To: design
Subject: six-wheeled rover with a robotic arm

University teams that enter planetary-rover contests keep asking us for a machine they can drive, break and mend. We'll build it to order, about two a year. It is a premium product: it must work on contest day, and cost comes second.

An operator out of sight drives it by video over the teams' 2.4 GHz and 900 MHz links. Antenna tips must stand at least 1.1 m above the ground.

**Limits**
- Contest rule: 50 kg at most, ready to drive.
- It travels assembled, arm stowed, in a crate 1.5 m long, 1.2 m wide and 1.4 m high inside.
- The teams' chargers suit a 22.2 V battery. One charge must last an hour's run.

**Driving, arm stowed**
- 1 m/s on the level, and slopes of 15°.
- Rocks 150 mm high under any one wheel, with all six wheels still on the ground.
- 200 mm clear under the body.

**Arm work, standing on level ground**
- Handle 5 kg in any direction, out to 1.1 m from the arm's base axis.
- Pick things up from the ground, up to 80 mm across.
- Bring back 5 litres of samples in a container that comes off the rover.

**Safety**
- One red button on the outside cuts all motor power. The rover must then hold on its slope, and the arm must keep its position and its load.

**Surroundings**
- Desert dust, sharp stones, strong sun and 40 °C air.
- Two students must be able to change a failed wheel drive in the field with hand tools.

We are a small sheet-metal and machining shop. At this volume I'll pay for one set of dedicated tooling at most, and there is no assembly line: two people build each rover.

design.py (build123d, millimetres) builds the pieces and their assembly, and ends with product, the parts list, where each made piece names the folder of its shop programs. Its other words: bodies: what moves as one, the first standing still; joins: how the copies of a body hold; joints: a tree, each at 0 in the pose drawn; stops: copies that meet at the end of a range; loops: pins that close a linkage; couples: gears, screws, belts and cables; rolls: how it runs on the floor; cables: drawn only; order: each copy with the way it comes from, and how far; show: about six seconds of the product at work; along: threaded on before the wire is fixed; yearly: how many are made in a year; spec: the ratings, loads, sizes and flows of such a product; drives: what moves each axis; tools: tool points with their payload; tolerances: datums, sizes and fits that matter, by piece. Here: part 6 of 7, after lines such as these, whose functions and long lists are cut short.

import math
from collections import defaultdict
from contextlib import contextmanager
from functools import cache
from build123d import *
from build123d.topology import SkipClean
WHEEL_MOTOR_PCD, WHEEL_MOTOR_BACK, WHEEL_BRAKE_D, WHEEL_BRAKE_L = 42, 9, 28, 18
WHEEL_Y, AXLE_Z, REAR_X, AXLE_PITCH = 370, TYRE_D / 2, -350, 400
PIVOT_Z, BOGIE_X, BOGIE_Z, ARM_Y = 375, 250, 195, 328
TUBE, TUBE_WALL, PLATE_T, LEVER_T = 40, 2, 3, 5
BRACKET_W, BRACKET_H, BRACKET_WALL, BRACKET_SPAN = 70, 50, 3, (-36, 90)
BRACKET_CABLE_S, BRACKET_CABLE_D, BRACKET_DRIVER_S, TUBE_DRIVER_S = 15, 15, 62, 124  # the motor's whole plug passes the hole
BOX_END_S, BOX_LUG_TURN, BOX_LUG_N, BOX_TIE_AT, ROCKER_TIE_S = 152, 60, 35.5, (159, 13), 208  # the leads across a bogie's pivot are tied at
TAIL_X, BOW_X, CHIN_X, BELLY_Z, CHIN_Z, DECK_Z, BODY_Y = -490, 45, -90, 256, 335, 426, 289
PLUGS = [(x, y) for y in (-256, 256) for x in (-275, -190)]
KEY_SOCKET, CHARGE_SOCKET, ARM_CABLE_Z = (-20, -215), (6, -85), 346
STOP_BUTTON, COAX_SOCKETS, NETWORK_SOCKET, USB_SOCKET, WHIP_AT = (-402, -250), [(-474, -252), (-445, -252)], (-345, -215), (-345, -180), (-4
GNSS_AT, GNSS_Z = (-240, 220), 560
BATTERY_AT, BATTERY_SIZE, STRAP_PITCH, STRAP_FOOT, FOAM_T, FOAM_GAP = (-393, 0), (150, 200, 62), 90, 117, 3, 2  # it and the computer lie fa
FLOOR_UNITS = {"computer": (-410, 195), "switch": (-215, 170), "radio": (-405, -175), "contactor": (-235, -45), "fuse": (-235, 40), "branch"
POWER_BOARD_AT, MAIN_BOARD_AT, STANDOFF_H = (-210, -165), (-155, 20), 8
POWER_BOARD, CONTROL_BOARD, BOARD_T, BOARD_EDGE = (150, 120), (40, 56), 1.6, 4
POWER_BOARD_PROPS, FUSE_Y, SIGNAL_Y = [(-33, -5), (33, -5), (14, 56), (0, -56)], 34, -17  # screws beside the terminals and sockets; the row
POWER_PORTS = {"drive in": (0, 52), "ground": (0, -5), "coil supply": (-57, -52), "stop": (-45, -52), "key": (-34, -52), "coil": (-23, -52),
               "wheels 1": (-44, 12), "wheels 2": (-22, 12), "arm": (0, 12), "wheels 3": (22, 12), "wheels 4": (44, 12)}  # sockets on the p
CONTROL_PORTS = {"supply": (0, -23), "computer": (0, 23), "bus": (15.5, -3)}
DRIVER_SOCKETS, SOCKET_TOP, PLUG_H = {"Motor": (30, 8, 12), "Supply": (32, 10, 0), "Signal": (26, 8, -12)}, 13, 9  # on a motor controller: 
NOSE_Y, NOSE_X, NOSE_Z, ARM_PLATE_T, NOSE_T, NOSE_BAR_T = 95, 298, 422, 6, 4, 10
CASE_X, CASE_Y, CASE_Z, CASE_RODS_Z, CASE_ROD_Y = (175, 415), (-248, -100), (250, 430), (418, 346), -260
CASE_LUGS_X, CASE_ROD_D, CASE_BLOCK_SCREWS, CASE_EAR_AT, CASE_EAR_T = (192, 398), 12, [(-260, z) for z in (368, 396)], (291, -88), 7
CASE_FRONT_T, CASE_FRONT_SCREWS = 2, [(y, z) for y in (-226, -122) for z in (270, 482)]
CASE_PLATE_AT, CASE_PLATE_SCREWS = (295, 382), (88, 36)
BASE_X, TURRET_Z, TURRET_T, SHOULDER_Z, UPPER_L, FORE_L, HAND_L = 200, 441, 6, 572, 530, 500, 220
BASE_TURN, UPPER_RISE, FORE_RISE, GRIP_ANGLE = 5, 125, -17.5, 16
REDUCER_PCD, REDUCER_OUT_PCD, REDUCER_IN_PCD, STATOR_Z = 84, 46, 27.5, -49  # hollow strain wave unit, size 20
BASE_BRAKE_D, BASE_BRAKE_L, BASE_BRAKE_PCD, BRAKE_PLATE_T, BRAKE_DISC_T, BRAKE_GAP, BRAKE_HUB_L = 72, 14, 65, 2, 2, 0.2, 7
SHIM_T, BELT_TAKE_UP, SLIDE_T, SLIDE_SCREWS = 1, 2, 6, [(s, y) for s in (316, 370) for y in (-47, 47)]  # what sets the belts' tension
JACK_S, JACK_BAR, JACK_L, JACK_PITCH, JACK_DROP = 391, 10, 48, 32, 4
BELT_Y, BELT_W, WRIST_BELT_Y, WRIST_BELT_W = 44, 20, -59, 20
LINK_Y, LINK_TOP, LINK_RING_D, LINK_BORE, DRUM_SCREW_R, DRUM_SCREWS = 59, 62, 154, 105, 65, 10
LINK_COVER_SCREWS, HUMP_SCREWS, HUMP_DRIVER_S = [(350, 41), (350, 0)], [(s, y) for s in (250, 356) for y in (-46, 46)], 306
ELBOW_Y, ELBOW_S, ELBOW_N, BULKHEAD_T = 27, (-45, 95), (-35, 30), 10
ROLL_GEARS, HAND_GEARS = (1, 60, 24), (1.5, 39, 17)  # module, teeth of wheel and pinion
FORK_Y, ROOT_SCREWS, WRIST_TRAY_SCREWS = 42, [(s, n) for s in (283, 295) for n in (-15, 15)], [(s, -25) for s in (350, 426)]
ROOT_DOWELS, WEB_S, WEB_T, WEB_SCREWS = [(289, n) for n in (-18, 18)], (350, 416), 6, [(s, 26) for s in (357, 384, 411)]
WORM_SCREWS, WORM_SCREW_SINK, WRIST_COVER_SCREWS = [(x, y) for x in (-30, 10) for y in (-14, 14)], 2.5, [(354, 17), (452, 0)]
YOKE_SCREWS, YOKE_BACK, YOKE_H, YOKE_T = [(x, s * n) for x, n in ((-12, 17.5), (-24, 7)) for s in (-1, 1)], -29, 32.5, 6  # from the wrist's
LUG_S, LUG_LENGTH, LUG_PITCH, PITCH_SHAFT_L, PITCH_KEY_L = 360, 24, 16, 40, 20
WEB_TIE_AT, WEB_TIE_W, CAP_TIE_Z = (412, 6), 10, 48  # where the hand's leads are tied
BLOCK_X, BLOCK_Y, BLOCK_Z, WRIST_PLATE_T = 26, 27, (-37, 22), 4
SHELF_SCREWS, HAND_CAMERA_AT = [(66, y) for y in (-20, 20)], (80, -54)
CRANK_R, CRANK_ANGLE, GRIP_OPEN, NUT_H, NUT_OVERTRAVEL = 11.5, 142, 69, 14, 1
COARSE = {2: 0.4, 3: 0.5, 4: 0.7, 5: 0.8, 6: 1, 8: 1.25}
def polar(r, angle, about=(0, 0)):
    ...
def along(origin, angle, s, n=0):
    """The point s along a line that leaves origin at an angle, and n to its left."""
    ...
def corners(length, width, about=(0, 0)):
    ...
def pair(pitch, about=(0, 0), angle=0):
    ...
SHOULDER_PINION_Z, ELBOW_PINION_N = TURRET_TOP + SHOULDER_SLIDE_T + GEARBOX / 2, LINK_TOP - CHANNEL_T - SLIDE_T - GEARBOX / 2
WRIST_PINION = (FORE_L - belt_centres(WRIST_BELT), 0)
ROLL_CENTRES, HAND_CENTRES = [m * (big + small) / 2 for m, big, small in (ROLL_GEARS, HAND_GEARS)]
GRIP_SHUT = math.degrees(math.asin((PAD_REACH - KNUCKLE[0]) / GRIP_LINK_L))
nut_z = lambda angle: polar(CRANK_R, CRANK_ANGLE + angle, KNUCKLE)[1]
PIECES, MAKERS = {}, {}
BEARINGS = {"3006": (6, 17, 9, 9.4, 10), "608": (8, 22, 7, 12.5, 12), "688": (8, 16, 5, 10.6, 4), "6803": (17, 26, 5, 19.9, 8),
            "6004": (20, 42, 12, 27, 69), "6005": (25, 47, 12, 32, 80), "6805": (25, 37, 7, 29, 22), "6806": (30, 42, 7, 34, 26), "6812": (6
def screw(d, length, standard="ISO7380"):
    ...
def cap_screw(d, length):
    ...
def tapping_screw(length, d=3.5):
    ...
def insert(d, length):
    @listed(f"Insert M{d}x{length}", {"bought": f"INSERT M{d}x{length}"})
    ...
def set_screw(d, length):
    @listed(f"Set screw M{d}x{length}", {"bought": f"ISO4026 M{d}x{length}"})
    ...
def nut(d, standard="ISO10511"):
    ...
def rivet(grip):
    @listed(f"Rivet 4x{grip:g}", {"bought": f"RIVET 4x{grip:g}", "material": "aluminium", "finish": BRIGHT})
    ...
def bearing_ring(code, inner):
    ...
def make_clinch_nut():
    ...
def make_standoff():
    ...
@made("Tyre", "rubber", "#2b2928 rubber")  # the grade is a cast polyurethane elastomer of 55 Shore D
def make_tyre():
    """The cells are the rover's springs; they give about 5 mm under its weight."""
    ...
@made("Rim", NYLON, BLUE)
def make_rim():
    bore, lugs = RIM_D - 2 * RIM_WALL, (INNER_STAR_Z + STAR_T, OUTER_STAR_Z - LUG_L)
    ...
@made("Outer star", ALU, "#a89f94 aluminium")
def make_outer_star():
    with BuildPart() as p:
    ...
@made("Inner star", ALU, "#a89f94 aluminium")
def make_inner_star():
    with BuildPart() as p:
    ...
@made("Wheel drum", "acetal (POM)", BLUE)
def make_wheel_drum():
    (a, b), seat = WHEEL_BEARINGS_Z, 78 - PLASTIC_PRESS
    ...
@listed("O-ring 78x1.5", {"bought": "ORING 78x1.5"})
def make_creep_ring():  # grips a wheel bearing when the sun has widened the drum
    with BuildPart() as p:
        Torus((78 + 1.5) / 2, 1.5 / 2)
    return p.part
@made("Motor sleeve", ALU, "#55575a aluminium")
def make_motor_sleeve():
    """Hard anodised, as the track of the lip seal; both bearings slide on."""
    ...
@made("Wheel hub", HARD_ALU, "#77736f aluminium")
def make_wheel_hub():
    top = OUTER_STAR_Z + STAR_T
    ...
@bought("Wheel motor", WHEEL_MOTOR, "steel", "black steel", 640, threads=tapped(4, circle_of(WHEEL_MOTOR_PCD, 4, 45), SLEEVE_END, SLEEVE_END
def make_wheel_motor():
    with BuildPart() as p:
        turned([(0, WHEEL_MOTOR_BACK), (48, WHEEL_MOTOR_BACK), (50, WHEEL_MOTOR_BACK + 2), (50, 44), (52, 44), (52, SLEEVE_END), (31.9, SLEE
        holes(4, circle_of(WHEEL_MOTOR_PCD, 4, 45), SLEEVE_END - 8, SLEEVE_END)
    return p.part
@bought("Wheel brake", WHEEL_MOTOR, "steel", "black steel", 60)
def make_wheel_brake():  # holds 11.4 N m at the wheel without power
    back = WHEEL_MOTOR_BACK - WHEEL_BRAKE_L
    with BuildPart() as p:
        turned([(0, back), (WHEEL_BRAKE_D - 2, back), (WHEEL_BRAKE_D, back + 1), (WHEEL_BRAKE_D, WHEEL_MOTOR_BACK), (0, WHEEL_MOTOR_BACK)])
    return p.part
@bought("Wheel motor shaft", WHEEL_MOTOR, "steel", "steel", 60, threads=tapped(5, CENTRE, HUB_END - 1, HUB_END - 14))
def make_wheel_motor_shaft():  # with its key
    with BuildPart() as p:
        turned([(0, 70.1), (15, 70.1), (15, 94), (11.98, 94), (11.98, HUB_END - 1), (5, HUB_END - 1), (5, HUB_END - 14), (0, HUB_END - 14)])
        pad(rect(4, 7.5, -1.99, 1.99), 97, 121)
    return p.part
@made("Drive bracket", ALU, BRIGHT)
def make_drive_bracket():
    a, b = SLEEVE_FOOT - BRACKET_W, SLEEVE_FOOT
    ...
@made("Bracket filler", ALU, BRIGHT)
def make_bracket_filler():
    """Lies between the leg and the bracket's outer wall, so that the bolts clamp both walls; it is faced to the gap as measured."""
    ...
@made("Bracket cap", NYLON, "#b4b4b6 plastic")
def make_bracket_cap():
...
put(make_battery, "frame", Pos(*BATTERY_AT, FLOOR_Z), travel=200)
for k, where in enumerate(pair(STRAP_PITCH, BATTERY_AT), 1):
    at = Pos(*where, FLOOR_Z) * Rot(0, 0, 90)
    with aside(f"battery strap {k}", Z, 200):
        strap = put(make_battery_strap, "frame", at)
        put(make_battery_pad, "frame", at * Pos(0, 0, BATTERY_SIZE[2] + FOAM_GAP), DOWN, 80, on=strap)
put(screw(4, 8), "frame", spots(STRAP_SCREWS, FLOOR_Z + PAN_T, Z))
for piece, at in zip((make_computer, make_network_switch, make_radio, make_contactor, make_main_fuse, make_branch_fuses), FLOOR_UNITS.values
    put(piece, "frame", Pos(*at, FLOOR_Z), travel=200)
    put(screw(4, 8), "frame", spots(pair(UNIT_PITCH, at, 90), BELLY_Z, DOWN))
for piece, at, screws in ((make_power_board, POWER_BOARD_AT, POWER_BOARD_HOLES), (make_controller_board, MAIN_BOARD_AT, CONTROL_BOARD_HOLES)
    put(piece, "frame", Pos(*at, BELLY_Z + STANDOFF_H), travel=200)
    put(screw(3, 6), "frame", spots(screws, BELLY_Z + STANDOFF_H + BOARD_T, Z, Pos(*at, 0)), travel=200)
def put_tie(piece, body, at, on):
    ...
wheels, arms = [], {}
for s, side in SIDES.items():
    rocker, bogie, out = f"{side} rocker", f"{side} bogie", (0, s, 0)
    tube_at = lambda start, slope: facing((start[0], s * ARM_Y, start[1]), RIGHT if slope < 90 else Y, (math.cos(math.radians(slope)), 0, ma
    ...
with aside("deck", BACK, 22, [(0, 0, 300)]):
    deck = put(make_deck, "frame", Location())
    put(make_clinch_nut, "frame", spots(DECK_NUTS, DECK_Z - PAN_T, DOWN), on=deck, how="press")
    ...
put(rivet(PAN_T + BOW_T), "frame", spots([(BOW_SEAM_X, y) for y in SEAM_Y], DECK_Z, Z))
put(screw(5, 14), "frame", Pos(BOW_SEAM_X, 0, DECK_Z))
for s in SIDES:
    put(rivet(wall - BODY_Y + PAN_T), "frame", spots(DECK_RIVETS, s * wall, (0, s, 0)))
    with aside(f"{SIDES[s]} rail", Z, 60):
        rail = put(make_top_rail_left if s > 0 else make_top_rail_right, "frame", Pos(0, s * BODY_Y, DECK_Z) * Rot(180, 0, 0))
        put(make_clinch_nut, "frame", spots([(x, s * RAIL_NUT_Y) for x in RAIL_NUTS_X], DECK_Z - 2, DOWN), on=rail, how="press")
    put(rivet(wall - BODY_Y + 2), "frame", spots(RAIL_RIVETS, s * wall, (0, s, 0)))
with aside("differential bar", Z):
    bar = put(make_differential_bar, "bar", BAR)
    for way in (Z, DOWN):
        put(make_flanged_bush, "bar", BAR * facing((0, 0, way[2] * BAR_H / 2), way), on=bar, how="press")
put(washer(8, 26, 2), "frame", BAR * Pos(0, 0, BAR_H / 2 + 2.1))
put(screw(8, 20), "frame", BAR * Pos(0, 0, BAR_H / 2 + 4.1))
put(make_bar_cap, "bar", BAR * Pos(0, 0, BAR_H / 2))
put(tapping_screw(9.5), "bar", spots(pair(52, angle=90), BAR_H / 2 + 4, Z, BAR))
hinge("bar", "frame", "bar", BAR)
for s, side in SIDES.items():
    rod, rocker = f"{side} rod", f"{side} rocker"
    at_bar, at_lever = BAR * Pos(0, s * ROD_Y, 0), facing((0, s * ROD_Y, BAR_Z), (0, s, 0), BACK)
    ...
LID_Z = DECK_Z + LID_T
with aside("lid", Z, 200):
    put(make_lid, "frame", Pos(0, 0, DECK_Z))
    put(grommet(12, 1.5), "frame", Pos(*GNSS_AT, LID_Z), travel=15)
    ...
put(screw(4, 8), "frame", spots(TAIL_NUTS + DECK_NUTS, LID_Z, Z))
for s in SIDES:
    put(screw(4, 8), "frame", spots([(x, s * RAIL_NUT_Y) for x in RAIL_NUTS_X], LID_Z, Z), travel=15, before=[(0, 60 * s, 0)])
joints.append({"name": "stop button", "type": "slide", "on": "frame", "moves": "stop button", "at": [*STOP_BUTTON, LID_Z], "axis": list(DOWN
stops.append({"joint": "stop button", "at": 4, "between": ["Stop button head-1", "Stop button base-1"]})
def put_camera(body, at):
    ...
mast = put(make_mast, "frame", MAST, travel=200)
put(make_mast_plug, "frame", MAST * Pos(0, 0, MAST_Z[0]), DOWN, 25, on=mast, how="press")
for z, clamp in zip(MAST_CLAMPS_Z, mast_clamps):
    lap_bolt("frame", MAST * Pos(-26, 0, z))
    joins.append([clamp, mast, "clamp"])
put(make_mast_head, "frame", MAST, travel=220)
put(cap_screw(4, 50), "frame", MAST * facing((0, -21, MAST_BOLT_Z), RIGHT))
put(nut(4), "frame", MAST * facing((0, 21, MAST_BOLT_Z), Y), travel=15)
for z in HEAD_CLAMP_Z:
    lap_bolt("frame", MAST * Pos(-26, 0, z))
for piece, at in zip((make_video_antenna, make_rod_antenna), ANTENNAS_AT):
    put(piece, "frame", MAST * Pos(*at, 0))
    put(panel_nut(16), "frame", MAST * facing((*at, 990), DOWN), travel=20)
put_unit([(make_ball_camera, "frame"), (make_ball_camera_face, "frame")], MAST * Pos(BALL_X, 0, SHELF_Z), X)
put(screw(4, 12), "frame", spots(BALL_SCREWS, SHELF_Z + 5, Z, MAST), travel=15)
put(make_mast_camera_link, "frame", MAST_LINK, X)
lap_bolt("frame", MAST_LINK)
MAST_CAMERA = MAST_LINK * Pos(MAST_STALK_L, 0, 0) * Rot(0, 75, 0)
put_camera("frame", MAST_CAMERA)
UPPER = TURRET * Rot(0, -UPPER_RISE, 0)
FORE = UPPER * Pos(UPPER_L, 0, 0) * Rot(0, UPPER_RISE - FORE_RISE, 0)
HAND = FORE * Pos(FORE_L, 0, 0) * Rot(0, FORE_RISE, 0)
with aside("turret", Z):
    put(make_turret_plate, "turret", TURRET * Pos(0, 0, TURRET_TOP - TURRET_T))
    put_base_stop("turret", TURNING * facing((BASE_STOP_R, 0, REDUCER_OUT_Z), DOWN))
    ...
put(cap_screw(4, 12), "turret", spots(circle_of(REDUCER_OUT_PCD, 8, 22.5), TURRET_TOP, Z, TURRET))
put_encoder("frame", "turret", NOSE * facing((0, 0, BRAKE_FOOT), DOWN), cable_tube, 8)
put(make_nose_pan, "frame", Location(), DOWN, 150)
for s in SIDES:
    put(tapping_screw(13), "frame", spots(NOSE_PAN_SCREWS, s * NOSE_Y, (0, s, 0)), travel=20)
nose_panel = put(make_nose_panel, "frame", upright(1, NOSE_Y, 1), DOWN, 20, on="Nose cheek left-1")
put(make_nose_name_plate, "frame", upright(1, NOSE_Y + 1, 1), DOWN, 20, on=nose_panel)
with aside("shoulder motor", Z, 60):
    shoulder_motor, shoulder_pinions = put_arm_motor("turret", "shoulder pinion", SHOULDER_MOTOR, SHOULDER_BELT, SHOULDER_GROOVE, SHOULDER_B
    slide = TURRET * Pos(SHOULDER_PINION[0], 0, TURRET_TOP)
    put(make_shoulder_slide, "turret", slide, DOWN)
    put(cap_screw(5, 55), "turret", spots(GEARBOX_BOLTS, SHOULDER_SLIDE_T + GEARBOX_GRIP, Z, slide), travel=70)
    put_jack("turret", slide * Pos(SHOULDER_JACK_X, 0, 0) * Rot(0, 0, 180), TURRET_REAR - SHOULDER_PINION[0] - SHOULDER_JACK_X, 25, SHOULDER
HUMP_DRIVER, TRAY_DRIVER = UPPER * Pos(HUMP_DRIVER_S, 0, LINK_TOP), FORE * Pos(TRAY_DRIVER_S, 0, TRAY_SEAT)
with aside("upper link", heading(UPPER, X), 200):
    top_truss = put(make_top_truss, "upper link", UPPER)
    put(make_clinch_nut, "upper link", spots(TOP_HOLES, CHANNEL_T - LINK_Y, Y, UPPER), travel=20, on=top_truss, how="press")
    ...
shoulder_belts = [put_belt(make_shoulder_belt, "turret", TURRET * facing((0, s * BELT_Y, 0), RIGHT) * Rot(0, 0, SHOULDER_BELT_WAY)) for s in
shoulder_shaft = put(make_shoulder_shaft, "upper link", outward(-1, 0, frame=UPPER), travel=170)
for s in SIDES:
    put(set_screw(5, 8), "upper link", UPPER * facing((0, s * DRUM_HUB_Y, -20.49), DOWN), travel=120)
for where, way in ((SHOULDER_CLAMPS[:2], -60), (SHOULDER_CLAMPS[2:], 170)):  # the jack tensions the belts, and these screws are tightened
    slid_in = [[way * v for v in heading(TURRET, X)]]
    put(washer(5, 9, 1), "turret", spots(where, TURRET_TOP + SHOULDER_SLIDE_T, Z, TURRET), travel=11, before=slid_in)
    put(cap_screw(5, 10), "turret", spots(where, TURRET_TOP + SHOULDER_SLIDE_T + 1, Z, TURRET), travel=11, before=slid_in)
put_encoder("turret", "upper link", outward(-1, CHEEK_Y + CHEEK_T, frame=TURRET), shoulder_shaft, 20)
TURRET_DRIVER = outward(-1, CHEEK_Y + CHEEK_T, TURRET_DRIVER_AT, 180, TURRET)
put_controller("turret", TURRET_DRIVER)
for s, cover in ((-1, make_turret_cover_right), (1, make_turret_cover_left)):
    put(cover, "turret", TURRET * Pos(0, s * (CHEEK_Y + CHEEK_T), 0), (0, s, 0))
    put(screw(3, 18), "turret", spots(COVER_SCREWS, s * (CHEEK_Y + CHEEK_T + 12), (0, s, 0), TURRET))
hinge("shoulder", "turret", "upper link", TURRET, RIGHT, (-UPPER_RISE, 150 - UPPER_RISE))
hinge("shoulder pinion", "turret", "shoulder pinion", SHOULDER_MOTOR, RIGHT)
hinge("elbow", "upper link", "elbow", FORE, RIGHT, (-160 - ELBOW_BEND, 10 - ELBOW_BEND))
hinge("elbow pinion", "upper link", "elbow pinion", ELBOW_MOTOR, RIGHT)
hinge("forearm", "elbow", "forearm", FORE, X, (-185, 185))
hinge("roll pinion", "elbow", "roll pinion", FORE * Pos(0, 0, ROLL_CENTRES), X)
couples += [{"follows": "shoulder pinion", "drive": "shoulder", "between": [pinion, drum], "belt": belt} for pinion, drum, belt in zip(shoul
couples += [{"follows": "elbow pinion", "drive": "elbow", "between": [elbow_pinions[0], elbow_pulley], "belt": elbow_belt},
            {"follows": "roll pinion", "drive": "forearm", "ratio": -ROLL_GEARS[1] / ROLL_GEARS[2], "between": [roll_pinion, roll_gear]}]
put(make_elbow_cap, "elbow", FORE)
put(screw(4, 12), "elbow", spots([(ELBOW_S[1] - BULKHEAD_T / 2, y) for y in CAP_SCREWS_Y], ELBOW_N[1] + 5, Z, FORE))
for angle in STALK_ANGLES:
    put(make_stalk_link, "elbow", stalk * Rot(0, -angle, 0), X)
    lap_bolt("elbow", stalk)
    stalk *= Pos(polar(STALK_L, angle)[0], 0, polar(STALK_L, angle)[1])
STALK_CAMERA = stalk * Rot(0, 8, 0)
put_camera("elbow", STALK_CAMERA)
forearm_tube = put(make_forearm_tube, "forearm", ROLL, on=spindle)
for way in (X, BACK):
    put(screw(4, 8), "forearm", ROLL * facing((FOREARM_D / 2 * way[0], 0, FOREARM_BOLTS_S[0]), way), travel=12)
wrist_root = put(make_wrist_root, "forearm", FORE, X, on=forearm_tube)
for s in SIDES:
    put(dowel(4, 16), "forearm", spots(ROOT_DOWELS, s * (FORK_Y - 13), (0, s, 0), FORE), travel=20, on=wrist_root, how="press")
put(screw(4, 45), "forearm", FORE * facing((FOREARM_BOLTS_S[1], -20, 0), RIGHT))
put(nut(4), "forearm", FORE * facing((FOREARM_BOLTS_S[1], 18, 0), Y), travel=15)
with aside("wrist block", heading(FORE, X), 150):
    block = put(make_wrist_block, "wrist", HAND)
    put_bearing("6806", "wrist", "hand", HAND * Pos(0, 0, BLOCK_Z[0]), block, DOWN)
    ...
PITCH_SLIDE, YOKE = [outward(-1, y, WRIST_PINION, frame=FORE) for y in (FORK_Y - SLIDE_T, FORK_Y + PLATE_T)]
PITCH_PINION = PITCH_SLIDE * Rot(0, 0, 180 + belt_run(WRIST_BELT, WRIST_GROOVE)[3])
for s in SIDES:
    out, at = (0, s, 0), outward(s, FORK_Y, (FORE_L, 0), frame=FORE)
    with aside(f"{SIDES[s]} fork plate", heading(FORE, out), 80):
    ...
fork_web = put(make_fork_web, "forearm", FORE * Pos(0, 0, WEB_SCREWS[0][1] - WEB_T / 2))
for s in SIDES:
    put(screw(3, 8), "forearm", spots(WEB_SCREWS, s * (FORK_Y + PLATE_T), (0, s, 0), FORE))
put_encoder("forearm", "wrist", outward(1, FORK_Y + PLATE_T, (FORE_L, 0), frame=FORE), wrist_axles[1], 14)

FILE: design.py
with aside("pitch drive", heading(FORE, Y), 36, [[-70 * v for v in heading(FORE)]]):
    seat = put(make_pitch_slide, "forearm", PITCH_SLIDE)
    put_bearing("688", "forearm", "wrist pinion", PITCH_SLIDE * Pos(0, 0, SLIDE_T - BEARINGS["688"][2]), seat)
    motor_at = FORE * Pos(WRIST_PINION[0], SLIDE_T - FORK_Y, 0)
    pitch_motor = put_unit([(make_pitch_motor, "forearm"), (make_pitch_motor_shaft, "wrist pinion", motor_at.inverse() * PITCH_PINION)], motor_at, Y)
    put(screw(4, 10), "forearm", spots(WORM_SCREWS, SLIDE_T - WORM_SCREW_SINK, Z, PITCH_SLIDE))
pulley_at = outward(-1, PULLEY_SEAT, frame=HAND)
put(spacer(8.1, 10.5, PINION_Z - PINION_HALF - SLIDE_T), "wrist pinion", PITCH_PINION * Pos(0, 0, SLIDE_T))
put(make_pitch_key, "wrist pinion", PITCH_PINION, X, 10)
wrist_pinion = put(make_wrist_pinion, "wrist pinion", PITCH_PINION * Pos(0, 0, PINION_Z))
put(spacer(8.1, 10.5, 0.9), "wrist pinion", PITCH_PINION * Pos(0, 0, PINION_Z + PINION_HALF))
wrist_pulley = put(make_wrist_pulley, "wrist", pulley_at)
put(screw(3, 12), "wrist", spots(PULLEY_SCREWS, PULLEY_WEB, Z, pulley_at))
wrist_belt = put_belt(make_wrist_belt, "forearm", FORE * facing((FORE_L, WRIST_BELT_Y, 0), RIGHT) * Rot(0, 0, 180))
with aside("pinion yoke", heading(YOKE), 40):
    seat = put(make_pinion_yoke, "forearm", YOKE)
    put_bearing("688", "forearm", "wrist pinion", YOKE * Pos(0, 0, YOKE_H - YOKE_T), seat, DOWN)
put(cap_screw(4, 25), "forearm", FORE * facing((LUG_S - JACK_BAR / 2, -FORK_Y - PLATE_T - JACK_BAR / 2, 0), BACK), travel=30)  # it tensions the belt; the yoke's screws are tightened after it
put(screw(4, 40), "forearm", spots(YOKE_SCREWS, YOKE_H, Z, YOKE))
with aside("wrist tray", heading(FORE, DOWN), 60):
    put(make_wrist_tray, "forearm", FORE)
    put(make_wrist_controller, "forearm", FORE * Pos(WRIST_DRIVER_S, 0, TRAY_SEAT))
    put(tapping_screw(9.5, 2.9), "forearm", spots(pair(66, (WRIST_DRIVER_S, 0), 90), TRAY_SEAT + 2, Z, FORE))
for s in SIDES:
    put(tapping_screw(9.5, 2.9), "forearm", spots(WRIST_TRAY_SCREWS, s * (FORK_Y + PLATE_T), (0, s, 0), FORE), travel=15)
put(make_wrist_cover, "forearm", FORE, RIGHT)
put(cap_screw(3, 25), "forearm", spots(WRIST_COVER_SCREWS, -FORK_Y - PLATE_T - 22, RIGHT, FORE))
put(make_camera_bracket, "wrist", HAND, DOWN)
put(tapping_screw(13), "wrist", spots(SHELF_SCREWS, BLOCK_Z[0], Z, HAND), travel=20)
HAND_CAMERA = HAND * Pos(HAND_CAMERA_AT[0], 0, HAND_CAMERA_AT[1]) * Rot(0, 25, 0)
put_camera("wrist", HAND_CAMERA)
LAMP = HAND * Pos(38, LAMP_AT[1], LAMP_AT[2] - 4) * Rot(0, 18, 0)
put(make_hand_lamp, "wrist", LAMP, X)
put(screw(4, 8), "wrist", LAMP * facing((0, 4, 0), Y))
put_tie(make_web_tie, "forearm", FORE * facing((*WEB_TIE_AT, WEB_SCREWS[0][1] + WEB_T / 2), X), fork_web)
put_tie(make_cap_tie, "wrist", HAND * Pos(0, 0, CAP_TIE_Z), slip_ring_cap)
WRIST_BEND = -90 - FORE_RISE
hinge("wrist", "forearm", "wrist", HAND, RIGHT, (-100 - WRIST_BEND, 100 - WRIST_BEND))
hinge("wrist pinion", "forearm", "wrist pinion", PITCH_PINION)
hinge("hand", "wrist", "hand", HAND, DOWN)
hinge("hand pinion", "wrist", "hand pinion", hand_pinion_at)
hinge("grip screw", "hand", "grip screw", HAND, DOWN)
joints.append({"name": "grip nut", "type": "slide", "on": "hand", "moves": "grip nut", "at": point(HAND, (0, 0, nut_z(GRIP_ANGLE))), "axis": heading(HAND, DOWN),
               "range": [nut_z(GRIP_ANGLE) - nut_z(a) for a in (GRIP_SHUT, GRIP_OPEN)]})
stops += [{"joint": "grip nut", "at": end, "between": meet} for end, meet in zip(joints[-1]["range"], (["Finger pad-1", "Finger pad-2"], [grip_nut, "Palm-1"]))]
couples += [{"follows": "wrist pinion", "drive": "wrist", "between": [wrist_pinion, wrist_pulley], "belt": wrist_belt},
            {"follows": "hand pinion", "drive": "hand", "ratio": -HAND_GEARS[1] / HAND_GEARS[2], "between": [hand_pinion, hand_gear]},
            {"follows": "grip screw", "drive": "grip nut", "ratio": -360 / COARSE[6], "between": [grip_screw, grip_nut]}]
drive("wrist", pitch_motor, 13, 19, 60)
drive("hand", hand_motor, 5, 7.5, 90)
drive("grip nut", grip_motor, 1050, 1500, 2.4)

# The sample case
put(make_case_rod, "frame", [facing((BOW_X + 3, CASE_ROD_Y, z), X) for z in CASE_RODS_Z], on=case_block)
with aside("sample case", X, 300):
    case = put(make_sample_case, "frame", Location())
    lug_screws = spots([(x, z) for x in CASE_LUGS_X for z in CASE_RODS_Z], CASE_ROD_Y - 12, RIGHT)
    put(insert(4, 5), "frame", lug_screws, on=case, how="press")
    put(make_case_name_plate, "frame", facing((CASE_PLATE_AT[0], CASE_Y[0] - 4, CASE_PLATE_AT[1]), RIGHT))
    put(tapping_screw(6.5, 2.9), "frame", spots(corners(*CASE_PLATE_SCREWS, CASE_PLATE_AT), CASE_Y[0] - 5, RIGHT))
    put(make_case_front, "frame", facing((CASE_X[1], 0, 0), X), Y, 200)
    put(make_case_handle, "frame", facing((CASE_X[1], 0, 0), X), DOWN)
    put(tapping_screw(13), "frame", spots(CASE_FRONT_SCREWS, CASE_X[1] + CASE_FRONT_T, X))
put(set_screw(4, 6), "frame", lug_screws, travel=15)
put(screw(4, 12), "frame", Pos(*CASE_EAR_AT, NOSE_Z + CASE_EAR_T), travel=16)

# ---------------------------------------------------------------- cables
# Rails
#   Battery: 6S, 22.2 V (25.2 V full), 100 A, through the 100 A main fuse. Two branch fuses stand beside it: 2 A for the contactor's coil, 10 A for the deck's charging socket.
#   Drive rail: battery voltage, 95 A with every motor at its peak, in 16 mm2 leads through the contactor to the power board's M5 terminals.
#     The board fuses it: 25 A for each bogie, 15 A for each rear wheel and 20 A for the arm, each on an XT60 plug (30 A), and 4 A for the converters.
#   12 V, twice 3 A: one converter feeds the computer and its USB cameras (2.5 A); the other the radio, switch, ball camera, controller board and lamp (1.8 A).
#   3.3 V, 0.5 A: the controller board's regulator; encoders and Hall sensors take 5 V from their motor controller.
#   Brakes, 12 V, 0.5 A each: every motor controller regulates its brake output, so the 12 V coils have their full pull down to a flat pack (18 V) and its sag (15 V).
#   The stop button and the deck's key socket, which the key plug bridges, lie in series with the contactor's coil and with every controller's enable input.
#     Either one blocks the bridges, so that no motor feeds back, and cuts every rail. The brakes of the wheels and of J1 to J4 close; J5 and the grip lock themselves.
#   Key (SP13), charging (SP17), Ethernet (RJ45) and USB sockets each take their own plug only; the charging socket's contacts are recessed.
#   The motors are rated at 24 V; the drives' speeds are those at 22.2 V.
# Loads
#   The computer's CAN port joins the bus on the controller board; every motor controller lies on that bus. Each has three keyed angle plugs, whose leads leave along it under a low cover.
#   Rear wheels (12 A peak): a controller on each bracket; the front plug's cable, with CAN and enable. A 7 mm motor cable through the bracket: three phases of 1 mm2, Hall lines and brake.
#   Middle and front wheels: two controllers in each front box; the rear plug's cable, then red, black and signal leads in a loop across the bogie's pivot, tied to the rocker and to the box.
#   J1 motor, brake and encoder: the controller under the arm plate. J2 motor, brake and encoder: the controller in the right turret cover.
#   J3 motor, brake and encoder: the controller in the hump. J4 motor, brake and encoder: the controller in the elbow tray.
#   J5, J6 and grip motors with their encoders, J5's ring encoder, J6's index switch and the lamp: the wrist controller; the grip motor through the slip ring.
#     The leads of J6, its switch and the slip ring are tied under the fork's web, and follow the hand from there in a loop. The grip is homed at a tenth of its current, with the pads shut.
#   The arm's red and black leads carry the drive rail from controller to controller, its violet cable CAN, enable and 12 V.
#   The arm's two cameras: the USB hub in the elbow, and one USB cable from there through J3, J2 and J1 to the computer.
#   Ball camera: blue Ethernet cable; mast camera: USB; antennas: coax to the radio; GNSS antenna: coax to the computer.
RED_WIRE, BLACK_WIRE, VIOLET_WIRE, BLUE_WIRE, WHITE_WIRE, YELLOW_WIRE = [f"{colour} rubber" for colour in ("#d8353c", "#19191b", "#b06bb8", "#3f8fd8", "#e4e0dc", "#d9b92c")]
BODY, WRIST_PLUG, PLUG_MID = Location(), TRAY_SEAT + 15, SOCKET_TOP + PLUG_H / 2


def cable(d, finish, *legs):
    """Each leg is a body, a place and points in it; the cable runs smoothly through them all."""
    way = [(body, Vector(point(at, p))) for body, at, *points in legs for p in points]
    chords = [(b - a).normalized() for (_, a), (_, b) in zip(way, way[1:])]
    cables.append({"d": d, "finish": finish, "through": [[body, [round(v, 2) for v in p], [round(v, 3) for v in (a + b).normalized()]]
                                                         for (body, p), a, b in zip(way, [chords[0], *chords], [*chords, chords[-1]])]})


def in_body(d, finish, *points):
    cable(d, finish, ("frame", BODY, *points))


def into_plug(kind, end, across=0, up=0):
    """On a motor controller: the last two points of a lead that runs into one end of a plug."""
    length, _, y = DRIVER_SOCKETS[kind]
    return [(end * (length / 2 + k), y + across, PLUG_MID + up) for k in (3, 0)]


def onto_plug(kind, x, across=0):
    """The same for a lead that comes down on its top."""
    return [(x, DRIVER_SOCKETS[kind][2] + across, SOCKET_TOP + PLUG_H + k) for k in (3, 0)]


def hop(d, finish, start, end, height):
    """From one upright terminal to another, in an arch that rises to a height."""
    between = lambda k, z: (*(a + k * (b - a) for a, b in zip(start[:2], end[:2])), z)
    ease = min(0.3, 3.5 * d / math.dist(start[:2], end[:2]))
    in_body(d, finish, start, between(0, max(height - 4.5 * d, start[2] + 1)), between(ease, height), between(1 - ease, height), between(1, max(height - 4.5 * d, end[2] + 1)), end)


def under_lid(d, finish, start, end):
    """From an upright terminal up to one that hangs in the lid."""
    between = lambda k, z: (*(a + k * (b - a) for a, b in zip(start[:2], end[:2])), z)
    ease = min(0.2, 40 / math.dist(start[:2], end[:2]))
    in_body(d, finish, start, between(0, max(312, start[2] + 12)), between(ease, 346), between(1 - ease, min(end[2] - 28, 372)), between(1, end[2] - 10), end)


def under_deck(d, finish, start, socket, aside=0):
    """From an upright terminal forward between the tie bars, and up to a socket in the deck."""
    x, y = socket[0], socket[1] + aside
    in_body(d, finish, start, (*start[:2], 320), (start[0] + 22, start[1] + 0.2 * (y - start[1]), 360), (-100, y, 374), (x - 22, y, 376), (x - 5, y, 385), (x, y, 402), (x, y, DECK_Z - 12))


on_board = lambda x, y, high=10: (POWER_BOARD_AT[0] + x, POWER_BOARD_AT[1] + y, BELLY_Z + STANDOFF_H + BOARD_T + high)
on_unit = lambda name, x, y, z: (FLOOR_UNITS[name][0] + x, FLOOR_UNITS[name][1] + y, FLOOR_Z + z)
on_main_board = lambda x, y: (MAIN_BOARD_AT[0] + x, MAIN_BOARD_AT[1] + y, BELLY_Z + STANDOFF_H + BOARD_T + 6)
pole = lambda y: (BATTERY_AT[0] + BATTERY_SIZE[0] / 2 + 7, BATTERY_AT[1] + y, FLOOR_Z + 52)
hop(8, RED_WIRE, pole(6), on_unit("fuse", 0, 15, 30), 352)
hop(8, RED_WIRE, on_unit("fuse", 0, -15, 30), on_unit("contactor", 0, 12, 62), 356)
hop(8, RED_WIRE, on_unit("contactor", 0, -12, 62), on_board(*POWER_PORTS["drive in"]), 356)
hop(8, BLACK_WIRE, pole(-6), on_board(*POWER_PORTS["ground"]), 366)
hop(4, RED_WIRE, on_unit("fuse", 2, -15, 30), on_unit("branch", 0, -16, 26), 314)
hop(3, RED_WIRE, on_unit("branch", 0, 2, 26), on_board(*POWER_PORTS["coil supply"]), 330)
under_deck(4, RED_WIRE, on_unit("branch", 0, 16, 26), CHARGE_SOCKET, 3)
under_deck(4, BLACK_WIRE, on_board(POWER_PORTS["ground"][0] + 4, POWER_PORTS["ground"][1]), CHARGE_SOCKET, -3)
under_deck(4, BLACK_WIRE, on_board(*POWER_PORTS["key"]), KEY_SOCKET)
hop(3, BLACK_WIRE, on_unit("contactor", 12, 0, 50), on_board(*POWER_PORTS["coil"]), 324)
hop(4, BLACK_WIRE, on_board(*POWER_PORTS["computer"]), on_unit("computer", -30, -48, 50), 338)
hop(3, BLACK_WIRE, on_board(*POWER_PORTS["switch"]), on_unit("switch", 20, -30, 28), 368)
hop(3, BLACK_WIRE, on_board(*POWER_PORTS["radio"]), on_unit("radio", 35, -20, 30), 304)
hop(3, WHITE_WIRE, on_board(*POWER_PORTS["controller"]), on_main_board(*CONTROL_PORTS["supply"]), 296)
hop(3, WHITE_WIRE, on_main_board(*CONTROL_PORTS["computer"]), on_unit("computer", 40, -48, 50), 324)
hop(5, BLUE_WIRE, on_unit("computer", -45, 48, 50), on_unit("switch", 20, 30, 28), 332)
hop(5, BLUE_WIRE, on_unit("radio", -20, 20, 30), on_unit("switch", -20, -30, 28), 346)
under_lid(4, BLACK_WIRE, on_board(*POWER_PORTS["stop"]), (*STOP_BUTTON, LID_Z - 40))
for k, at in enumerate(PLUGS):
    under_lid(8, BLACK_WIRE, on_board(*POWER_PORTS[f"wheels {k + 1}"]), (*at, LID_Z - 14))
    under_lid(3, WHITE_WIRE, on_board(POWER_PORTS[f"wheels {k + 1}"][0], SIGNAL_Y, 7), (at[0] - 6, at[1], LID_Z - 14))
for x, at in zip((-38, -18), COAX_SOCKETS):
    under_lid(5, BLACK_WIRE, on_unit("radio", x, -15, 30), (*at, LID_Z - 12))
under_lid(3, BLACK_WIRE, on_unit("radio", -44, -28, 30), (*WHIP_AT, LID_Z - 9))
under_lid(5, BLUE_WIRE, on_unit("switch", 0, -30, 28), (*NETWORK_SOCKET, LID_Z - 12))
under_lid(3, BLACK_WIRE, on_unit("computer", -45, -48, 50), (*USB_SOCKET, LID_Z - 12))
cable(3, BLACK_WIRE, ("frame", BODY, on_unit("computer", 30, 48, 50), on_unit("computer", 30, 48, 62), on_unit("computer", 50, 46, 92)),
      ("frame", Pos(*GNSS_AT, GNSS_Z), (-24, 3, -196), (-2, 0, -166), (0, 0, -140), (0, 0, -75), (-2, 0, -54), (-11, 0, -45.5), (-24, 0, -43), (-38, 0, -28), (-40, 0, -12), (-40, 0, -4)))

# From the mast
in_body(6, BLACK_WIRE, (-522, -330, 976), (-522, -330, 950), (-508, -329, 896), (-474, -326, 862), (-425, -322, 846), (-353, -300, 809), (-306, -285, 715), (-350, -275, 628), (-403, -280, 556), (-452, -312, 490), (-537, -335, 466),
        (-627, -350, 504), (-642, -345, 555), (-581, -322, 578), (-548, -258, 562), (-500, -244, 530), (-476, -251, 492), (*COAX_SOCKETS[0], 476), (*COAX_SOCKETS[0], LID_Z + 38))
in_body(6, BLACK_WIRE, (-530, -234, 976), (-530, -234, 950), (-528, -234, 860), (-510, -232, 780), (-452, -235, 681), (-430, -240, 605), (-443, -250, 529), (*COAX_SOCKETS[1], 480), (*COAX_SOCKETS[1], LID_Z + 38))
in_body(5, BLUE_WIRE, (-478, -251, 950), (-485, -240, 946), (-494, -232, 915), (-494, -250, 862), (-500, -300, 820), (-545, -318, 779), (-613, -325, 712), (-634, -322, 627), (-600, -305, 550), (-565, -238, 504),
        (-469, -215, 470), (-368, -215, 466), (*NETWORK_SOCKET, LID_Z + 20), (*NETWORK_SOCKET, LID_Z + 14))
cable(3, BLACK_WIRE, ("frame", MAST_CAMERA, (11, 22, 0), (2, 22, 0), (-12, 24, -16)),
      ("frame", BODY, (-492, -252, 1040), (-494, -240, 990), (-504, -236, 940), (-510, -250, 826), (-570, -250, 717), (-641, -255, 642), (-678, -262, 583), (-644, -258, 526), (-567, -228, 494), (-470, -195, 460),
       (-362, -180, 459), (*USB_SOCKET, LID_Z + 18), (*USB_SOCKET, LID_Z + 14)))

# To the wheels
GUARD_N, SLEEVE_S, REAR_CABLE_S = TUBE / 2 + 9.3, ROCKER_TIE_S + 6, 104


def over_lug(g, back):
    """A point of a lead that lies g from the middle of a front box's lug, so far before its tie."""
    a, out = along((BOX_TIE_AT[0], -BOX_TIE_AT[1]), -BOX_LUG_TURN, back, g)
    return [(a, BOX_LUG_N + 2, out)]


for s, side in SIDES.items():
    rocker, bogie = f"{side} rocker", f"{side} bogie"
    across = lambda *points: [(x, s * y, z) for x, y, z in points]
    on_arm = lambda name, *points: [(point(arms[s, name], (a, n, 0))[0], s * (ARM_Y + out), point(arms[s, name], (a, n, 0))[2]) for a, n, out in points]
    on_tube = lambda points: on_arm("front", *[(TUBE_DRIVER_S + x, TUBE / 2 + z, y) for x, y, z in points])
    on_bracket = lambda name, points: on_arm(name, *[(BRACKET_DRIVER_S + x, BRACKET_H / 2 + z, y) for x, y, z in points])
    by_pin = lambda *points: [(BOGIE_X + x, s * (ARM_Y + out), BOGIE_Z + z) for x, z, out in points]
    to_motor = [(15.1, 25, 0), (13.8, 12.5, 3.5), (8.8, 2.8, 16.5), (4, 0, WHEEL_Y - ARM_Y + WHEEL_MOTOR_BACK - WHEEL_BRAKE_L)]
    cable(12, BLACK_WIRE, ("frame", BODY, *across((-275, 256, LID_Z + 57), (-275, 256, 500), (-261, 266, 535), (-230, 286, 541), (-200, 303, 519), (-166, 315, 478), (-110, 324, 446))),
          (rocker, BODY, *across((0, ARM_Y, 422)), *on_arm("front tube", (40, GUARD_N + 1, 0), (66, GUARD_N, 0), (186, GUARD_N, 0))))
    cable(13, RED_WIRE, (rocker, BODY, *on_arm("front tube", (186, GUARD_N, 0), (ROCKER_TIE_S, SLEEVE_N + 0.2, 0), (SLEEVE_S, SLEEVE_N, 0))))
    for g, d, finish, end in ((4, 4, RED_WIRE, into_plug("Supply", 1, 2.2)), (0, 4, BLACK_WIRE, into_plug("Supply", 1, -2.2)), (-3.6, 3, WHITE_WIRE, into_plug("Signal", 1))):
        cable(d, finish, (rocker, BODY, *on_arm("front tube", (SLEEVE_S, SLEEVE_N, g), (SLEEVE_S + 5, SLEEVE_N, g - 0.5)),
                          *by_pin((5 + 0.7 * g, 88, 0.6 * g - 9), (7 + g, 78, -27), (-2 + g, 56, -38), (-2 + 0.9 * g, 34 + 0.3 * g, -44), (15, 21 + 0.9 * g, 0.3 * g - 45))),
              (bogie, BODY, *by_pin((36, 26 + 0.6 * g, 0.7 * g - 42)), *on_arm("front", *over_lug(g, 16), *over_lug(g, 0)), *on_tube(end)))
    cable(10, YELLOW_WIRE, (bogie, BODY, *on_arm("front", *over_lug(2, 19), *over_lug(2, 7))))  # the inline plug of the red and black leads
    for d, finish, kind, g in ((4, RED_WIRE, "Supply", 2.2), (4, BLACK_WIRE, "Supply", -2.2), (3, WHITE_WIRE, "Signal", 0)):
        cable(d, finish, (bogie, BODY, *on_tube(into_plug(kind, -1, g)[::-1]), *on_bracket("front", into_plug(kind, 1, g))))
        cable(d, finish, (rocker, BODY, *on_arm("rear", *[(a, 41, g or -3.5) for a in (REAR_CABLE_S, REAR_CABLE_S - 5)]), *on_bracket("rear", into_plug(kind, 1, g))))
    for body, name in ((bogie, "front"), (rocker, "rear")):
        cable(7, BLACK_WIRE, (body, BODY, *on_bracket(name, into_plug("Motor", -1)[:0:-1]), *on_arm(name, (35, 42.8, 9), (21.5, 37.5, 2.5), *to_motor)))
    cable(7, BLACK_WIRE, (bogie, BODY, *on_tube(into_plug("Motor", 1)[::-1]), *on_arm("front", (154, 37.5, 13.5), (174, 37, 27)), *across((BOGIE_X, ARM_Y + 33, BOGIE_Z + 46)),
                          *on_arm("middle", (165, 33, 27), (110, 30, 8), (72, 37, 0), (40, 45, 0), (22, 39.5, 0), *to_motor)))
    cable(12, BLACK_WIRE, ("frame", BODY, *across((-190, 256, LID_Z + 57), (-190, 256, 500), (-176, 266, 535), (-142, 290, 542), (-100, 322, 512))),
          (rocker, BODY, *across((-56, 356, 466), (-44, 364, 428), (-62, 346, 401)), *on_arm("rear", (336, GUARD_N + 1, 1), (300, GUARD_N, 0), (196, GUARD_N, 0), (150, 33, 0), (116, 40.5, 0), (REAR_CABLE_S, 41, 0))))

# Through J1 to the shoulder's controller, and on round the shoulder to the hump, the elbow and the wrist
cable(4, BLACK_WIRE, ("frame", BASE_DRIVER, *onto_plug("Motor", 0)[::-1]), ("frame", NOSE, (-77, 0, -43), (-62, 0, -51), (-44, 0, STATOR_Z - 3), (-28, 0, STATOR_Z - 3)))
cable(3, BLACK_WIRE, ("frame", BASE_DRIVER, *onto_plug("Motor", 10)[::-1]), ("frame", NOSE, (-78, 9, -47), (-60, 5, -61), (-BASE_BRAKE_D / 2, 0, BRAKE_FOOT + 5)))
cable(3, BLACK_WIRE, ("frame", BASE_DRIVER, *onto_plug("Signal", 9)[::-1]), ("frame", NOSE, (-98, 9, -48), (-62, 6, -71), (-40, 0, -73), (-27, 0, BRAKE_FOOT - 2)))
port = on_board(POWER_PORTS["arm"][0], POWER_PORTS["arm"][1] + 2)
cable(5, BLACK_WIRE, ("frame", BODY, port, (*port[:2], 296), (port[0] + 20, 0.9 * port[1], 332), (-105, port[1] / 3, 358), (-41, -6, 367), (10, 0, ARM_CABLE_Z + 13), (BOW_X + 4, 0, ARM_CABLE_Z + 10.7), (80, -5, 359), (101, -10, 374)),
      ("frame", BASE_DRIVER, *onto_plug("Supply", -11)))
port = on_board(POWER_PORTS["arm"][0], SIGNAL_Y, 7)
cable(2.5, WHITE_WIRE, ("frame", BODY, port, (*port[:2], 300), (port[0] + 20, 0.9 * port[1], 338), (-105, port[1] / 3, 364), (-41, 0, 372), (10, 4, ARM_CABLE_Z + 12), (BOW_X + 4, 4, ARM_CABLE_Z + 10.2), (74, 2, 362), (90, -3, 377)),
      ("frame", BASE_DRIVER, *onto_plug("Signal", -4)))


def into_hump(hole, angle, end, r=4):
    """Up through a grommet, so far round it and from its middle, and over into the rear end of a plug."""
    at, (x, y, z) = polar(r, angle, hole), (HUMP_DRIVER_S + end[0][0], end[0][1], LINK_TOP + end[0][2])
    toward = lambda k, high: (at[0] + k * (x - 6 - at[0]), at[1] + k * (y - at[1]), high)
    return [(*at, LINK_TOP - 7), (*at, LINK_TOP + 2), toward(0.2, z - 4), toward(0.7, z), *[(HUMP_DRIVER_S + u, v, LINK_TOP + w) for u, v, w in end]]


for k, finish, kind in ((-1, RED_WIRE, "Supply"), (0, VIOLET_WIRE, "Signal"), (1, BLACK_WIRE, "Supply")):
    g, port = 4.4 * k, on_main_board(*CONTROL_PORTS["bus"]) if k == 0 else on_board(POWER_PORTS["arm"][0] + 3 * k, POWER_PORTS["arm"][1])
    n, z = 20 - 6 * k, CHEEK_CABLE_AT[1] + (-2.2 * k if k else 6.4)  # on the link's side, and in the cheek's hole
    cable(4, finish, ("frame", BODY, port, (*port[:2], 292), (port[0] + 14, 0.9 * port[1], 322), (-110, port[1] / 3, 350), (-41, g, 360), (10, g, ARM_CABLE_Z + 7), (BOW_X + 4, g, ARM_CABLE_Z + 6), (120, g, 335), (176, g, 333)),
          ("frame", NOSE, (-3, g, -80), (0, g, -64)),
          ("turret", TURRET, (g, 0, -160), (g, -1, -131), (g, -5, -120.5), (g + 3, -17, -115), (26 + g, -44, z - 16), (40, -68, z - 3), (41, -83, z), (36, -94, z + 3 * (k == 0))),
          ("turret", TURRET_DRIVER, *into_plug(kind, -1, g / 2, -2.1)))
    cable(4, finish, ("turret", TURRET_DRIVER, *into_plug(kind, -1, g / 2, 2.1)[::-1]),
          ("turret", TURRET, (39, -97.5, z + 3 * (k == 0)), (45.5, -83, z), (45.5, -68, z), (44 + g, -42, z + 4), (42 + g, -27, -68), (38, g - 12, -30), (30, g - 6, 14)),
          ("upper link", UPPER, (60, g - 12, 0), (130, g - 36, 8), (200, g - 38, 15), (238, g - 33, 27), *into_hump(HUMP_HOLES[0], 150 - 60 * k, into_plug(kind, -1, g / 2, 2.1))))
    cable(4, finish, ("upper link", UPPER, *into_hump(HUMP_HOLES[0], 60 * k - 30, into_plug(kind, -1, g / 2, -2.1))[::-1],
                      (259, -33, n / 2 + 27), (259, -49, n + 2), (266, -61.5, n), (281, -64.8, n), (320, -64.8, n), (358, -64.8, n), (376, -65.5, n), (410, -68, n + 3), (470, -72, n - 10), (506, -81, n - 17 + g), (524, -77, g), (UPPER_L, -60, g)),
          ("elbow", FORE, (0, -34, g), (7, -21, g - 2), (22, -18, g - 9), (41, g / 2 - 6 - 8 * (k == 0), -22)), ("elbow", TRAY_DRIVER, *onto_plug(kind, -8, g / 2)))
cable(10, YELLOW_WIRE, ("upper link", UPPER, (402, -68, 25), (418, -69, 25)))  # the inline plug of the arm's supply
cable(5, BLACK_WIRE, ("turret", TURRET_DRIVER, *into_plug("Motor", -1)[::-1]), ("turret", TURRET, (36, -95.5, -102), (44, -82, -99.5), (50, -66, -100), (72, -46, -102), (95, -32, -98), (104, -21, -94)))
cable(3, BLACK_WIRE, ("turret", TURRET, (0, -85, -27), (-3, -88, -40), (-17, -94, -58), (-22, -98, -70), (-18, -100, -78)), ("turret", TURRET_DRIVER, *into_plug("Signal", 1)))
cable(5, BLACK_WIRE, ("upper link", UPPER, (165, 21, ELBOW_PINION_N), (172, 28, 26), (192, 33, 27), (225, 32, 28), (247, 29, 36), *into_hump(HUMP_HOLES[1], 120, into_plug("Motor", -1), 2.5)))
cable(3, BLACK_WIRE, ("upper link", UPPER, (UPPER_L - 27, 63.7, 0), (470, 64.8, 6), (400, 64.8, 19), (350, 64.8, 19), (281, 64.8, 19), (266, 61, 20), (259, 46, 26), (258, 29, 39),
                      *[(*polar(3, -60, HUMP_HOLES[1]), LINK_TOP + high) for high in (-7, 4)], (264, 15, 86), (282, 0, 99), (295, -10, 97)), ("upper link", HUMP_DRIVER, *onto_plug("Signal", -6)))
port = on_unit("computer", 40, -32, 50)
cable(4, BLACK_WIRE, ("frame", BODY, port, (*port[:2], 326), (port[0] + 18, 0.95 * port[1], 350), (-110, 50, 360), (-41, 12, 358), (10, 1, ARM_CABLE_Z + 2.5), (BOW_X + 4, 0, ARM_CABLE_Z + 1.6), (120, 9, 336), (172, 2, 337.5)),
      ("frame", NOSE, (-8, 0, -78), (-4.4, 0, -64)),
      ("turret", TURRET, (0, 4.4, -160), (0, 4.4, -133), (0, 8.5, -121.5), (4, 20, -116.5), (20, 28.5, -103), (35, 26, -72), (38, 6, -30), (30, 3, 14)),
      ("upper link", UPPER, (60, -3, 0), (130, -20, -2), (220, -38, 2), (248, -50, 6), (265, -61.5, 8), (281, -64.8, 8), (320, -64.8, 8), (358, -64.8, 8), (376, -65.5, 8), (410, -68, 10), (470, -72, -3), (503, -77, -7),
       (521, -73, -2), (UPPER_L - 4.4, -60, 0)),
      ("elbow", FORE, (-4.4, -34, 0), (-5, -22, -5), (-5, -15, -19), (-3, 0, -25), (-3, ELBOW_Y - HUB_T, -25)))
cable(3, BLACK_WIRE, ("elbow", TRAY_DRIVER, *onto_plug("Motor", 11)[::-1]), ("elbow", FORE, (70, 15, -22), (76, 20, 10), (75, 16, 30), (73, 8, 40), (69, 2, 42)))
cable(3, BLACK_WIRE, ("elbow", TRAY_DRIVER, *into_plug("Signal", -1)[::-1]), ("elbow", FORE, (28, -12, -45), (0, -8, -45), (-80, 0, -46), (-106, 0, -30), (-108, 0, -8), (-96, 0, 2), (-84, 0, 14), (-75, 0, 18)))
cable(3, BLACK_WIRE, ("elbow", STALK_CAMERA, (11, 18, 0), (0, 18, -2)), ("elbow", FORE, (160, 18, 208), (122, 14, 150), (70, 14, 92), (10, 21, 72), (-2, 22, 52), (20, 22, 28), (34, 21, 0), (31, 22, -17), (HUB_S[1], 22, -21)))
for d, finish, kind, g in ((6, VIOLET_WIRE, "Signal", 0), (4, BLACK_WIRE, "Supply", 1)):
    y = 19 + 6 * g
    cable(d, finish, ("elbow", TRAY_DRIVER, *onto_plug(kind, 9 - 6 * g)[::-1]),
          ("elbow", FORE, (64 - 7 * g, 6 * g - 16, -23), (58 - 7 * g, -21, 0), (58 - 7 * g, -22, 24 + 3 * g), (76, CAP_CABLE_AT[0], CAP_CABLE_AT[1] + 5.5 * g),
           (96, CAP_CABLE_AT[0], CAP_CABLE_AT[1] + 5.5 * g), (124, CAP_CABLE_AT[0], CAP_CABLE_AT[1] + 5.5 * g), (150, -26 + 8 * g, 32), (162, -44, 8 - 14 * g)),
          ("forearm", FORE, (190, -44, -10 * g), (226, -20, 20 - 10 * g), (280, -6 + 8 * g, 30), (330, y - 10, 33), (360, y - 3, 34), (384, y, 21), (398 - 8 * g, y, -8), (404, y - 3, -37), (404, y - 3, WRIST_PLUG)))
cable(3, BLACK_WIRE, ("forearm", FORE, (365, -8, WRIST_PLUG), (364, -5, -36), (346, -2, -24), (330, -8, -18)))
cable(3, BLACK_WIRE, ("forearm", FORE, (FORE_L - 27, 46.7, 0), (450, 48, 14), (428, 45, 35), (408, 31, 35), (400, 30, 10), (404, 25.5, WRIST_PLUG)))
WEB_LEAD_N = WEB_SCREWS[0][1] - WEB_T / 2 - 2
for y, d, finish, g, end in ((2, 2, BLACK_WIRE, 9, [(-22, -3, 78), (-24.2, 0, 60), (-24.2, 0, CAP_TIE_Z), (-25, 0, 37), (-28, 0, 24), (-30, 0, -14), (-41, 0, -27), (-46, 0, -36), (-42, 0, -42), (INDEX_AT[0] - 14, 0, WRIST_PLATE_Z - 1)]),
                             (5, 3, WHITE_WIRE, 3, [(-14, 3, 96), (-1, 0, 82), (0, 0, 70), (0, 0, CAP_TOP + 2.5)]), (9, 4, BLACK_WIRE, 0, [(-8, 12, 90), (26, 7, 80), (41, 1, 56), (HAND_CENTRES, 0, 39)])):
    cable(d, finish, ("forearm", FORE, (365, y, WRIST_PLUG), (365, y, -30), (376, y, 6), (397, y, WEB_LEAD_N - 0.5), (WEB_S[1], y, WEB_LEAD_N), (429, y, 26), (433, y + 2, 41), (421 - g, y + 8, 54), (410 - 2 * g, y + 14, 66),
                      (413 - 2 * g, y + 14, 82 + g), (432 - g, y + 8, 88 + g)), ("wrist", HAND, *end))
cable(4, BLACK_WIRE, ("forearm", FORE, (365, 14, WRIST_PLUG), (365, 14, -28), (374, 12, 20), (404, 20, 48)), ("wrist", HAND, (-24, 32, 76), (20, 46, 56), (44, 53, 20), (48, 53, -2)))
cable(3, BLACK_WIRE, ("elbow", FORE, (HUB_S[1], 22, -29), (32, 17, -28), (42, 0, -19), (44, -18, -10), (45, -22, 24), *((s, CAP_CABLE_AT[0], CAP_CABLE_AT[1] + 9.5) for s in (70, 96, 124)), (150, -26, 39), (163, -49, 13)),
      ("forearm", FORE, (190, -49, 5), (226, -23, 26), (280, -11, 31), (340, -6, 35), (404, -9, 54)), ("wrist", HAND, (-20, -14, 96), (42, -14, 82), (75, -18, 22), (84, -20, -24), (88, -20, -44), (91, -20, -54)))
cable(2, BLACK_WIRE, ("hand", HAND, (0, 0, SPINDLE_TOP - 3), (0, 0, FLANGE_Z + 66)))

if __name__ == "__main__":
    assembly = Compound(children=[
        *[at * make_floor() for at in places["Floor"]],  # Floor
        *[at * make_clinch_nut() for at in places["Clinch nut M4"]],  # Clinch nut M4
        *[at * make_standoff() for at in places["Standoff M3x8"]],  # Standoff M3x8
        *[at * make_rear_wall() for at in places["Rear wall"]],  # Rear wall
        *[at * make_rear_name_plate() for at in places["Rear name plate"]],  # Rear name plate
        *[at * make_mast_clamp() for at in places["Mast clamp"]],  # Mast clamp
        *[at * make_mast_plate() for at in places["Mast plate"]],  # Mast plate
        *[at * tapping_screw(16)() for at in places["Tapping screw 3.5x16"]],  # Tapping screw 3.5x16
        *[at * MAKERS["Rivet 4x3"]() for at in places["Rivet 4x3"]],  # Rivet 4x3
        *[at * make_bow() for at in places["Bow"]],  # Bow
        *[at * MAKERS["Grommet 20x2"]() for at in places["Grommet 20x2"]],  # Grommet 20x2
        *[at * make_chin_liner() for at in places["Chin liner"]],  # Chin liner
        *[at * make_bow_liner() for at in places["Bow liner"]],  # Bow liner
        *[at * make_case_block() for at in places["Case block"]],  # Case block
        *[at * tapping_screw(13)() for at in places["Tapping screw 3.5x13"]],  # Tapping screw 3.5x13
        *[at * rivet(3.5)() for at in places["Rivet 4x3.5"]],  # Rivet 4x3.5
        *[at * make_side_liner() for at in places["Side liner"]],  # Side liner
        *[at * make_side_truss() for at in places["Side truss"]],  # Side truss
        *[at * make_side_name_plate() for at in places["Side name plate"]],  # Side name plate
        *[at * rivet(5.5)() for at in places["Rivet 4x5.5"]],  # Rivet 4x5.5
        *[at * rivet(6)() for at in places["Rivet 4x6"]],  # Rivet 4x6
        *[at * make_backing_plate() for at in places["Backing plate"]],  # Backing plate
        *[at * screw(4, 10)() for at in places["Button screw M4x10"]],  # Button screw M4x10
        *[at * make_pivot_housing() for at in places["Pivot housing"]],  # Pivot housing
        *[at * bearing_ring("6005", False)() for at in places["Bearing 6005 outer ring"]],  # Bearing 6005 outer ring
        *[at * bearing_ring("6005", True)() for at in places["Bearing 6005 inner ring"]],  # Bearing 6005 inner ring
        *[at * make_bearing_spacer() for at in places["Bearing spacer"]],  # Bearing spacer
        *[at * screw(5, 14)() for at in places["Button screw M5x14"]],  # Button screw M5x14
        *[at * MAKERS["Stop sleeve 15"]() for at in places["Stop sleeve 15"]],  # Stop sleeve 15
        *[at * cap_screw(6, 25)() for at in places["Cap screw M6x25"]],  # Cap screw M6x25
        *[at * make_arm_plate() for at in places["Arm plate"]],  # Arm plate
        *[at * make_motor_controller() for at in places["Motor controller"]],  # Motor controller
        *[at * screw(3, 5)() for at in places["Button screw M3x5"]],  # Button screw M3x5
        *[at * driver_plug("Motor")() for at in places["Motor plug"]],  # Motor plug
        *[at * driver_plug("Supply")() for at in places["Supply plug"]],  # Supply plug
        *[at * driver_plug("Signal")() for at in places["Signal plug"]],  # Signal plug
        *[at * make_nose_cheek_right() for at in places["Nose cheek right"]],  # Nose cheek right
        *[at * screw(5, 10)() for at in places["Button screw M5x10"]],  # Button screw M5x10
        *[at * make_nose_cheek_left() for at in places["Nose cheek left"]],  # Nose cheek left
        *[at * make_nose_bar() for at in places["Nose bar"]],  # Nose bar
        *[at * screw(5, 25)() for at in places["Button screw M5x25"]],  # Button screw M5x25
        *[at * nut(5)() for at in places["Lock nut M5"]],  # Lock nut M5
        *[at * make_tie_bar() for at in places["Tie bar"]],  # Tie bar
        *[at * screw(6, 20)() for at in places["Button screw M6x20"]],  # Button screw M6x20
        *[at * make_base_reducer_housing() for at in places["Base reducer housing"]],  # Base reducer housing
        *[at * make_base_reducer_output() for at in places["Base reducer output"]],  # Base reducer output
        *[at * make_base_reducer_input() for at in places["Base reducer input"]],  # Base reducer input
        *[at * make_turret_pilot() for at in places["Turret pilot"]],  # Turret pilot
        *[at * make_cable_tube() for at in places["Cable tube"]],  # Cable tube
        *[at * make_base_motor_housing() for at in places["Base motor housing"]],  # Base motor housing
        *[at * make_base_stator() for at in places["Base stator"]],  # Base stator
        *[at * cap_screw(3, 20)() for at in places["Cap screw M3x20"]],  # Cap screw M3x20
        *[at * make_rotor_hub() for at in places["Rotor hub"]],  # Rotor hub
        *[at * make_base_rotor() for at in places["Base rotor"]],  # Base rotor
        *[at * make_base_brake_hub() for at in places["Base brake hub"]],  # Base brake hub
        *[at * cap_screw(3, 35)() for at in places["Cap screw M3x35"]],  # Cap screw M3x35
        *[at * make_base_brake() for at in places["Base brake"]],  # Base brake
        *[at * make_base_brake_disc() for at in places["Base brake disc"]],  # Base brake disc
        *[at * screw(3, 18)() for at in places["Button screw M3x18"]],  # Button screw M3x18
        *[at * MAKERS["Spacer 6.2x13"]() for at in places["Spacer 6.2x13"]],  # Spacer 6.2x13
        *[at * screw(6, 18)() for at in places["Button screw M6x18"]],  # Button screw M6x18
        *[at * make_battery() for at in places["Battery"]],  # Battery
        *[at * make_battery_strap() for at in places["Battery strap"]],  # Battery strap
        *[at * make_battery_pad() for at in places["Battery pad"]],  # Battery pad
        *[at * screw(4, 8)() for at in places["Button screw M4x8"]],  # Button screw M4x8
        *[at * make_computer() for at in places["Computer"]],  # Computer
        *[at * make_network_switch() for at in places["Network switch"]],  # Network switch
        *[at * make_radio() for at in places["Radio"]],  # Radio
        *[at * make_contactor() for at in places["Contactor"]],  # Contactor
        *[at * make_main_fuse() for at in places["Main fuse"]],  # Main fuse
        *[at * make_branch_fuses() for at in places["Branch fuses"]],  # Branch fuses
        *[at * make_power_board() for at in places["Power board"]],  # Power board
        *[at * screw(3, 6)() for at in places["Button screw M3x6"]],  # Button screw M3x6
        *[at * make_controller_board() for at in places["Controller board"]],  # Controller board
        *[at * make_rocker_axle() for at in places["Rocker axle"]],  # Rocker axle
        *[at * make_rocker_lever() for at in places["Rocker lever"]],  # Rocker lever
        *[at * screw(5, 16)() for at in places["Button screw M5x16"]],  # Button screw M5x16
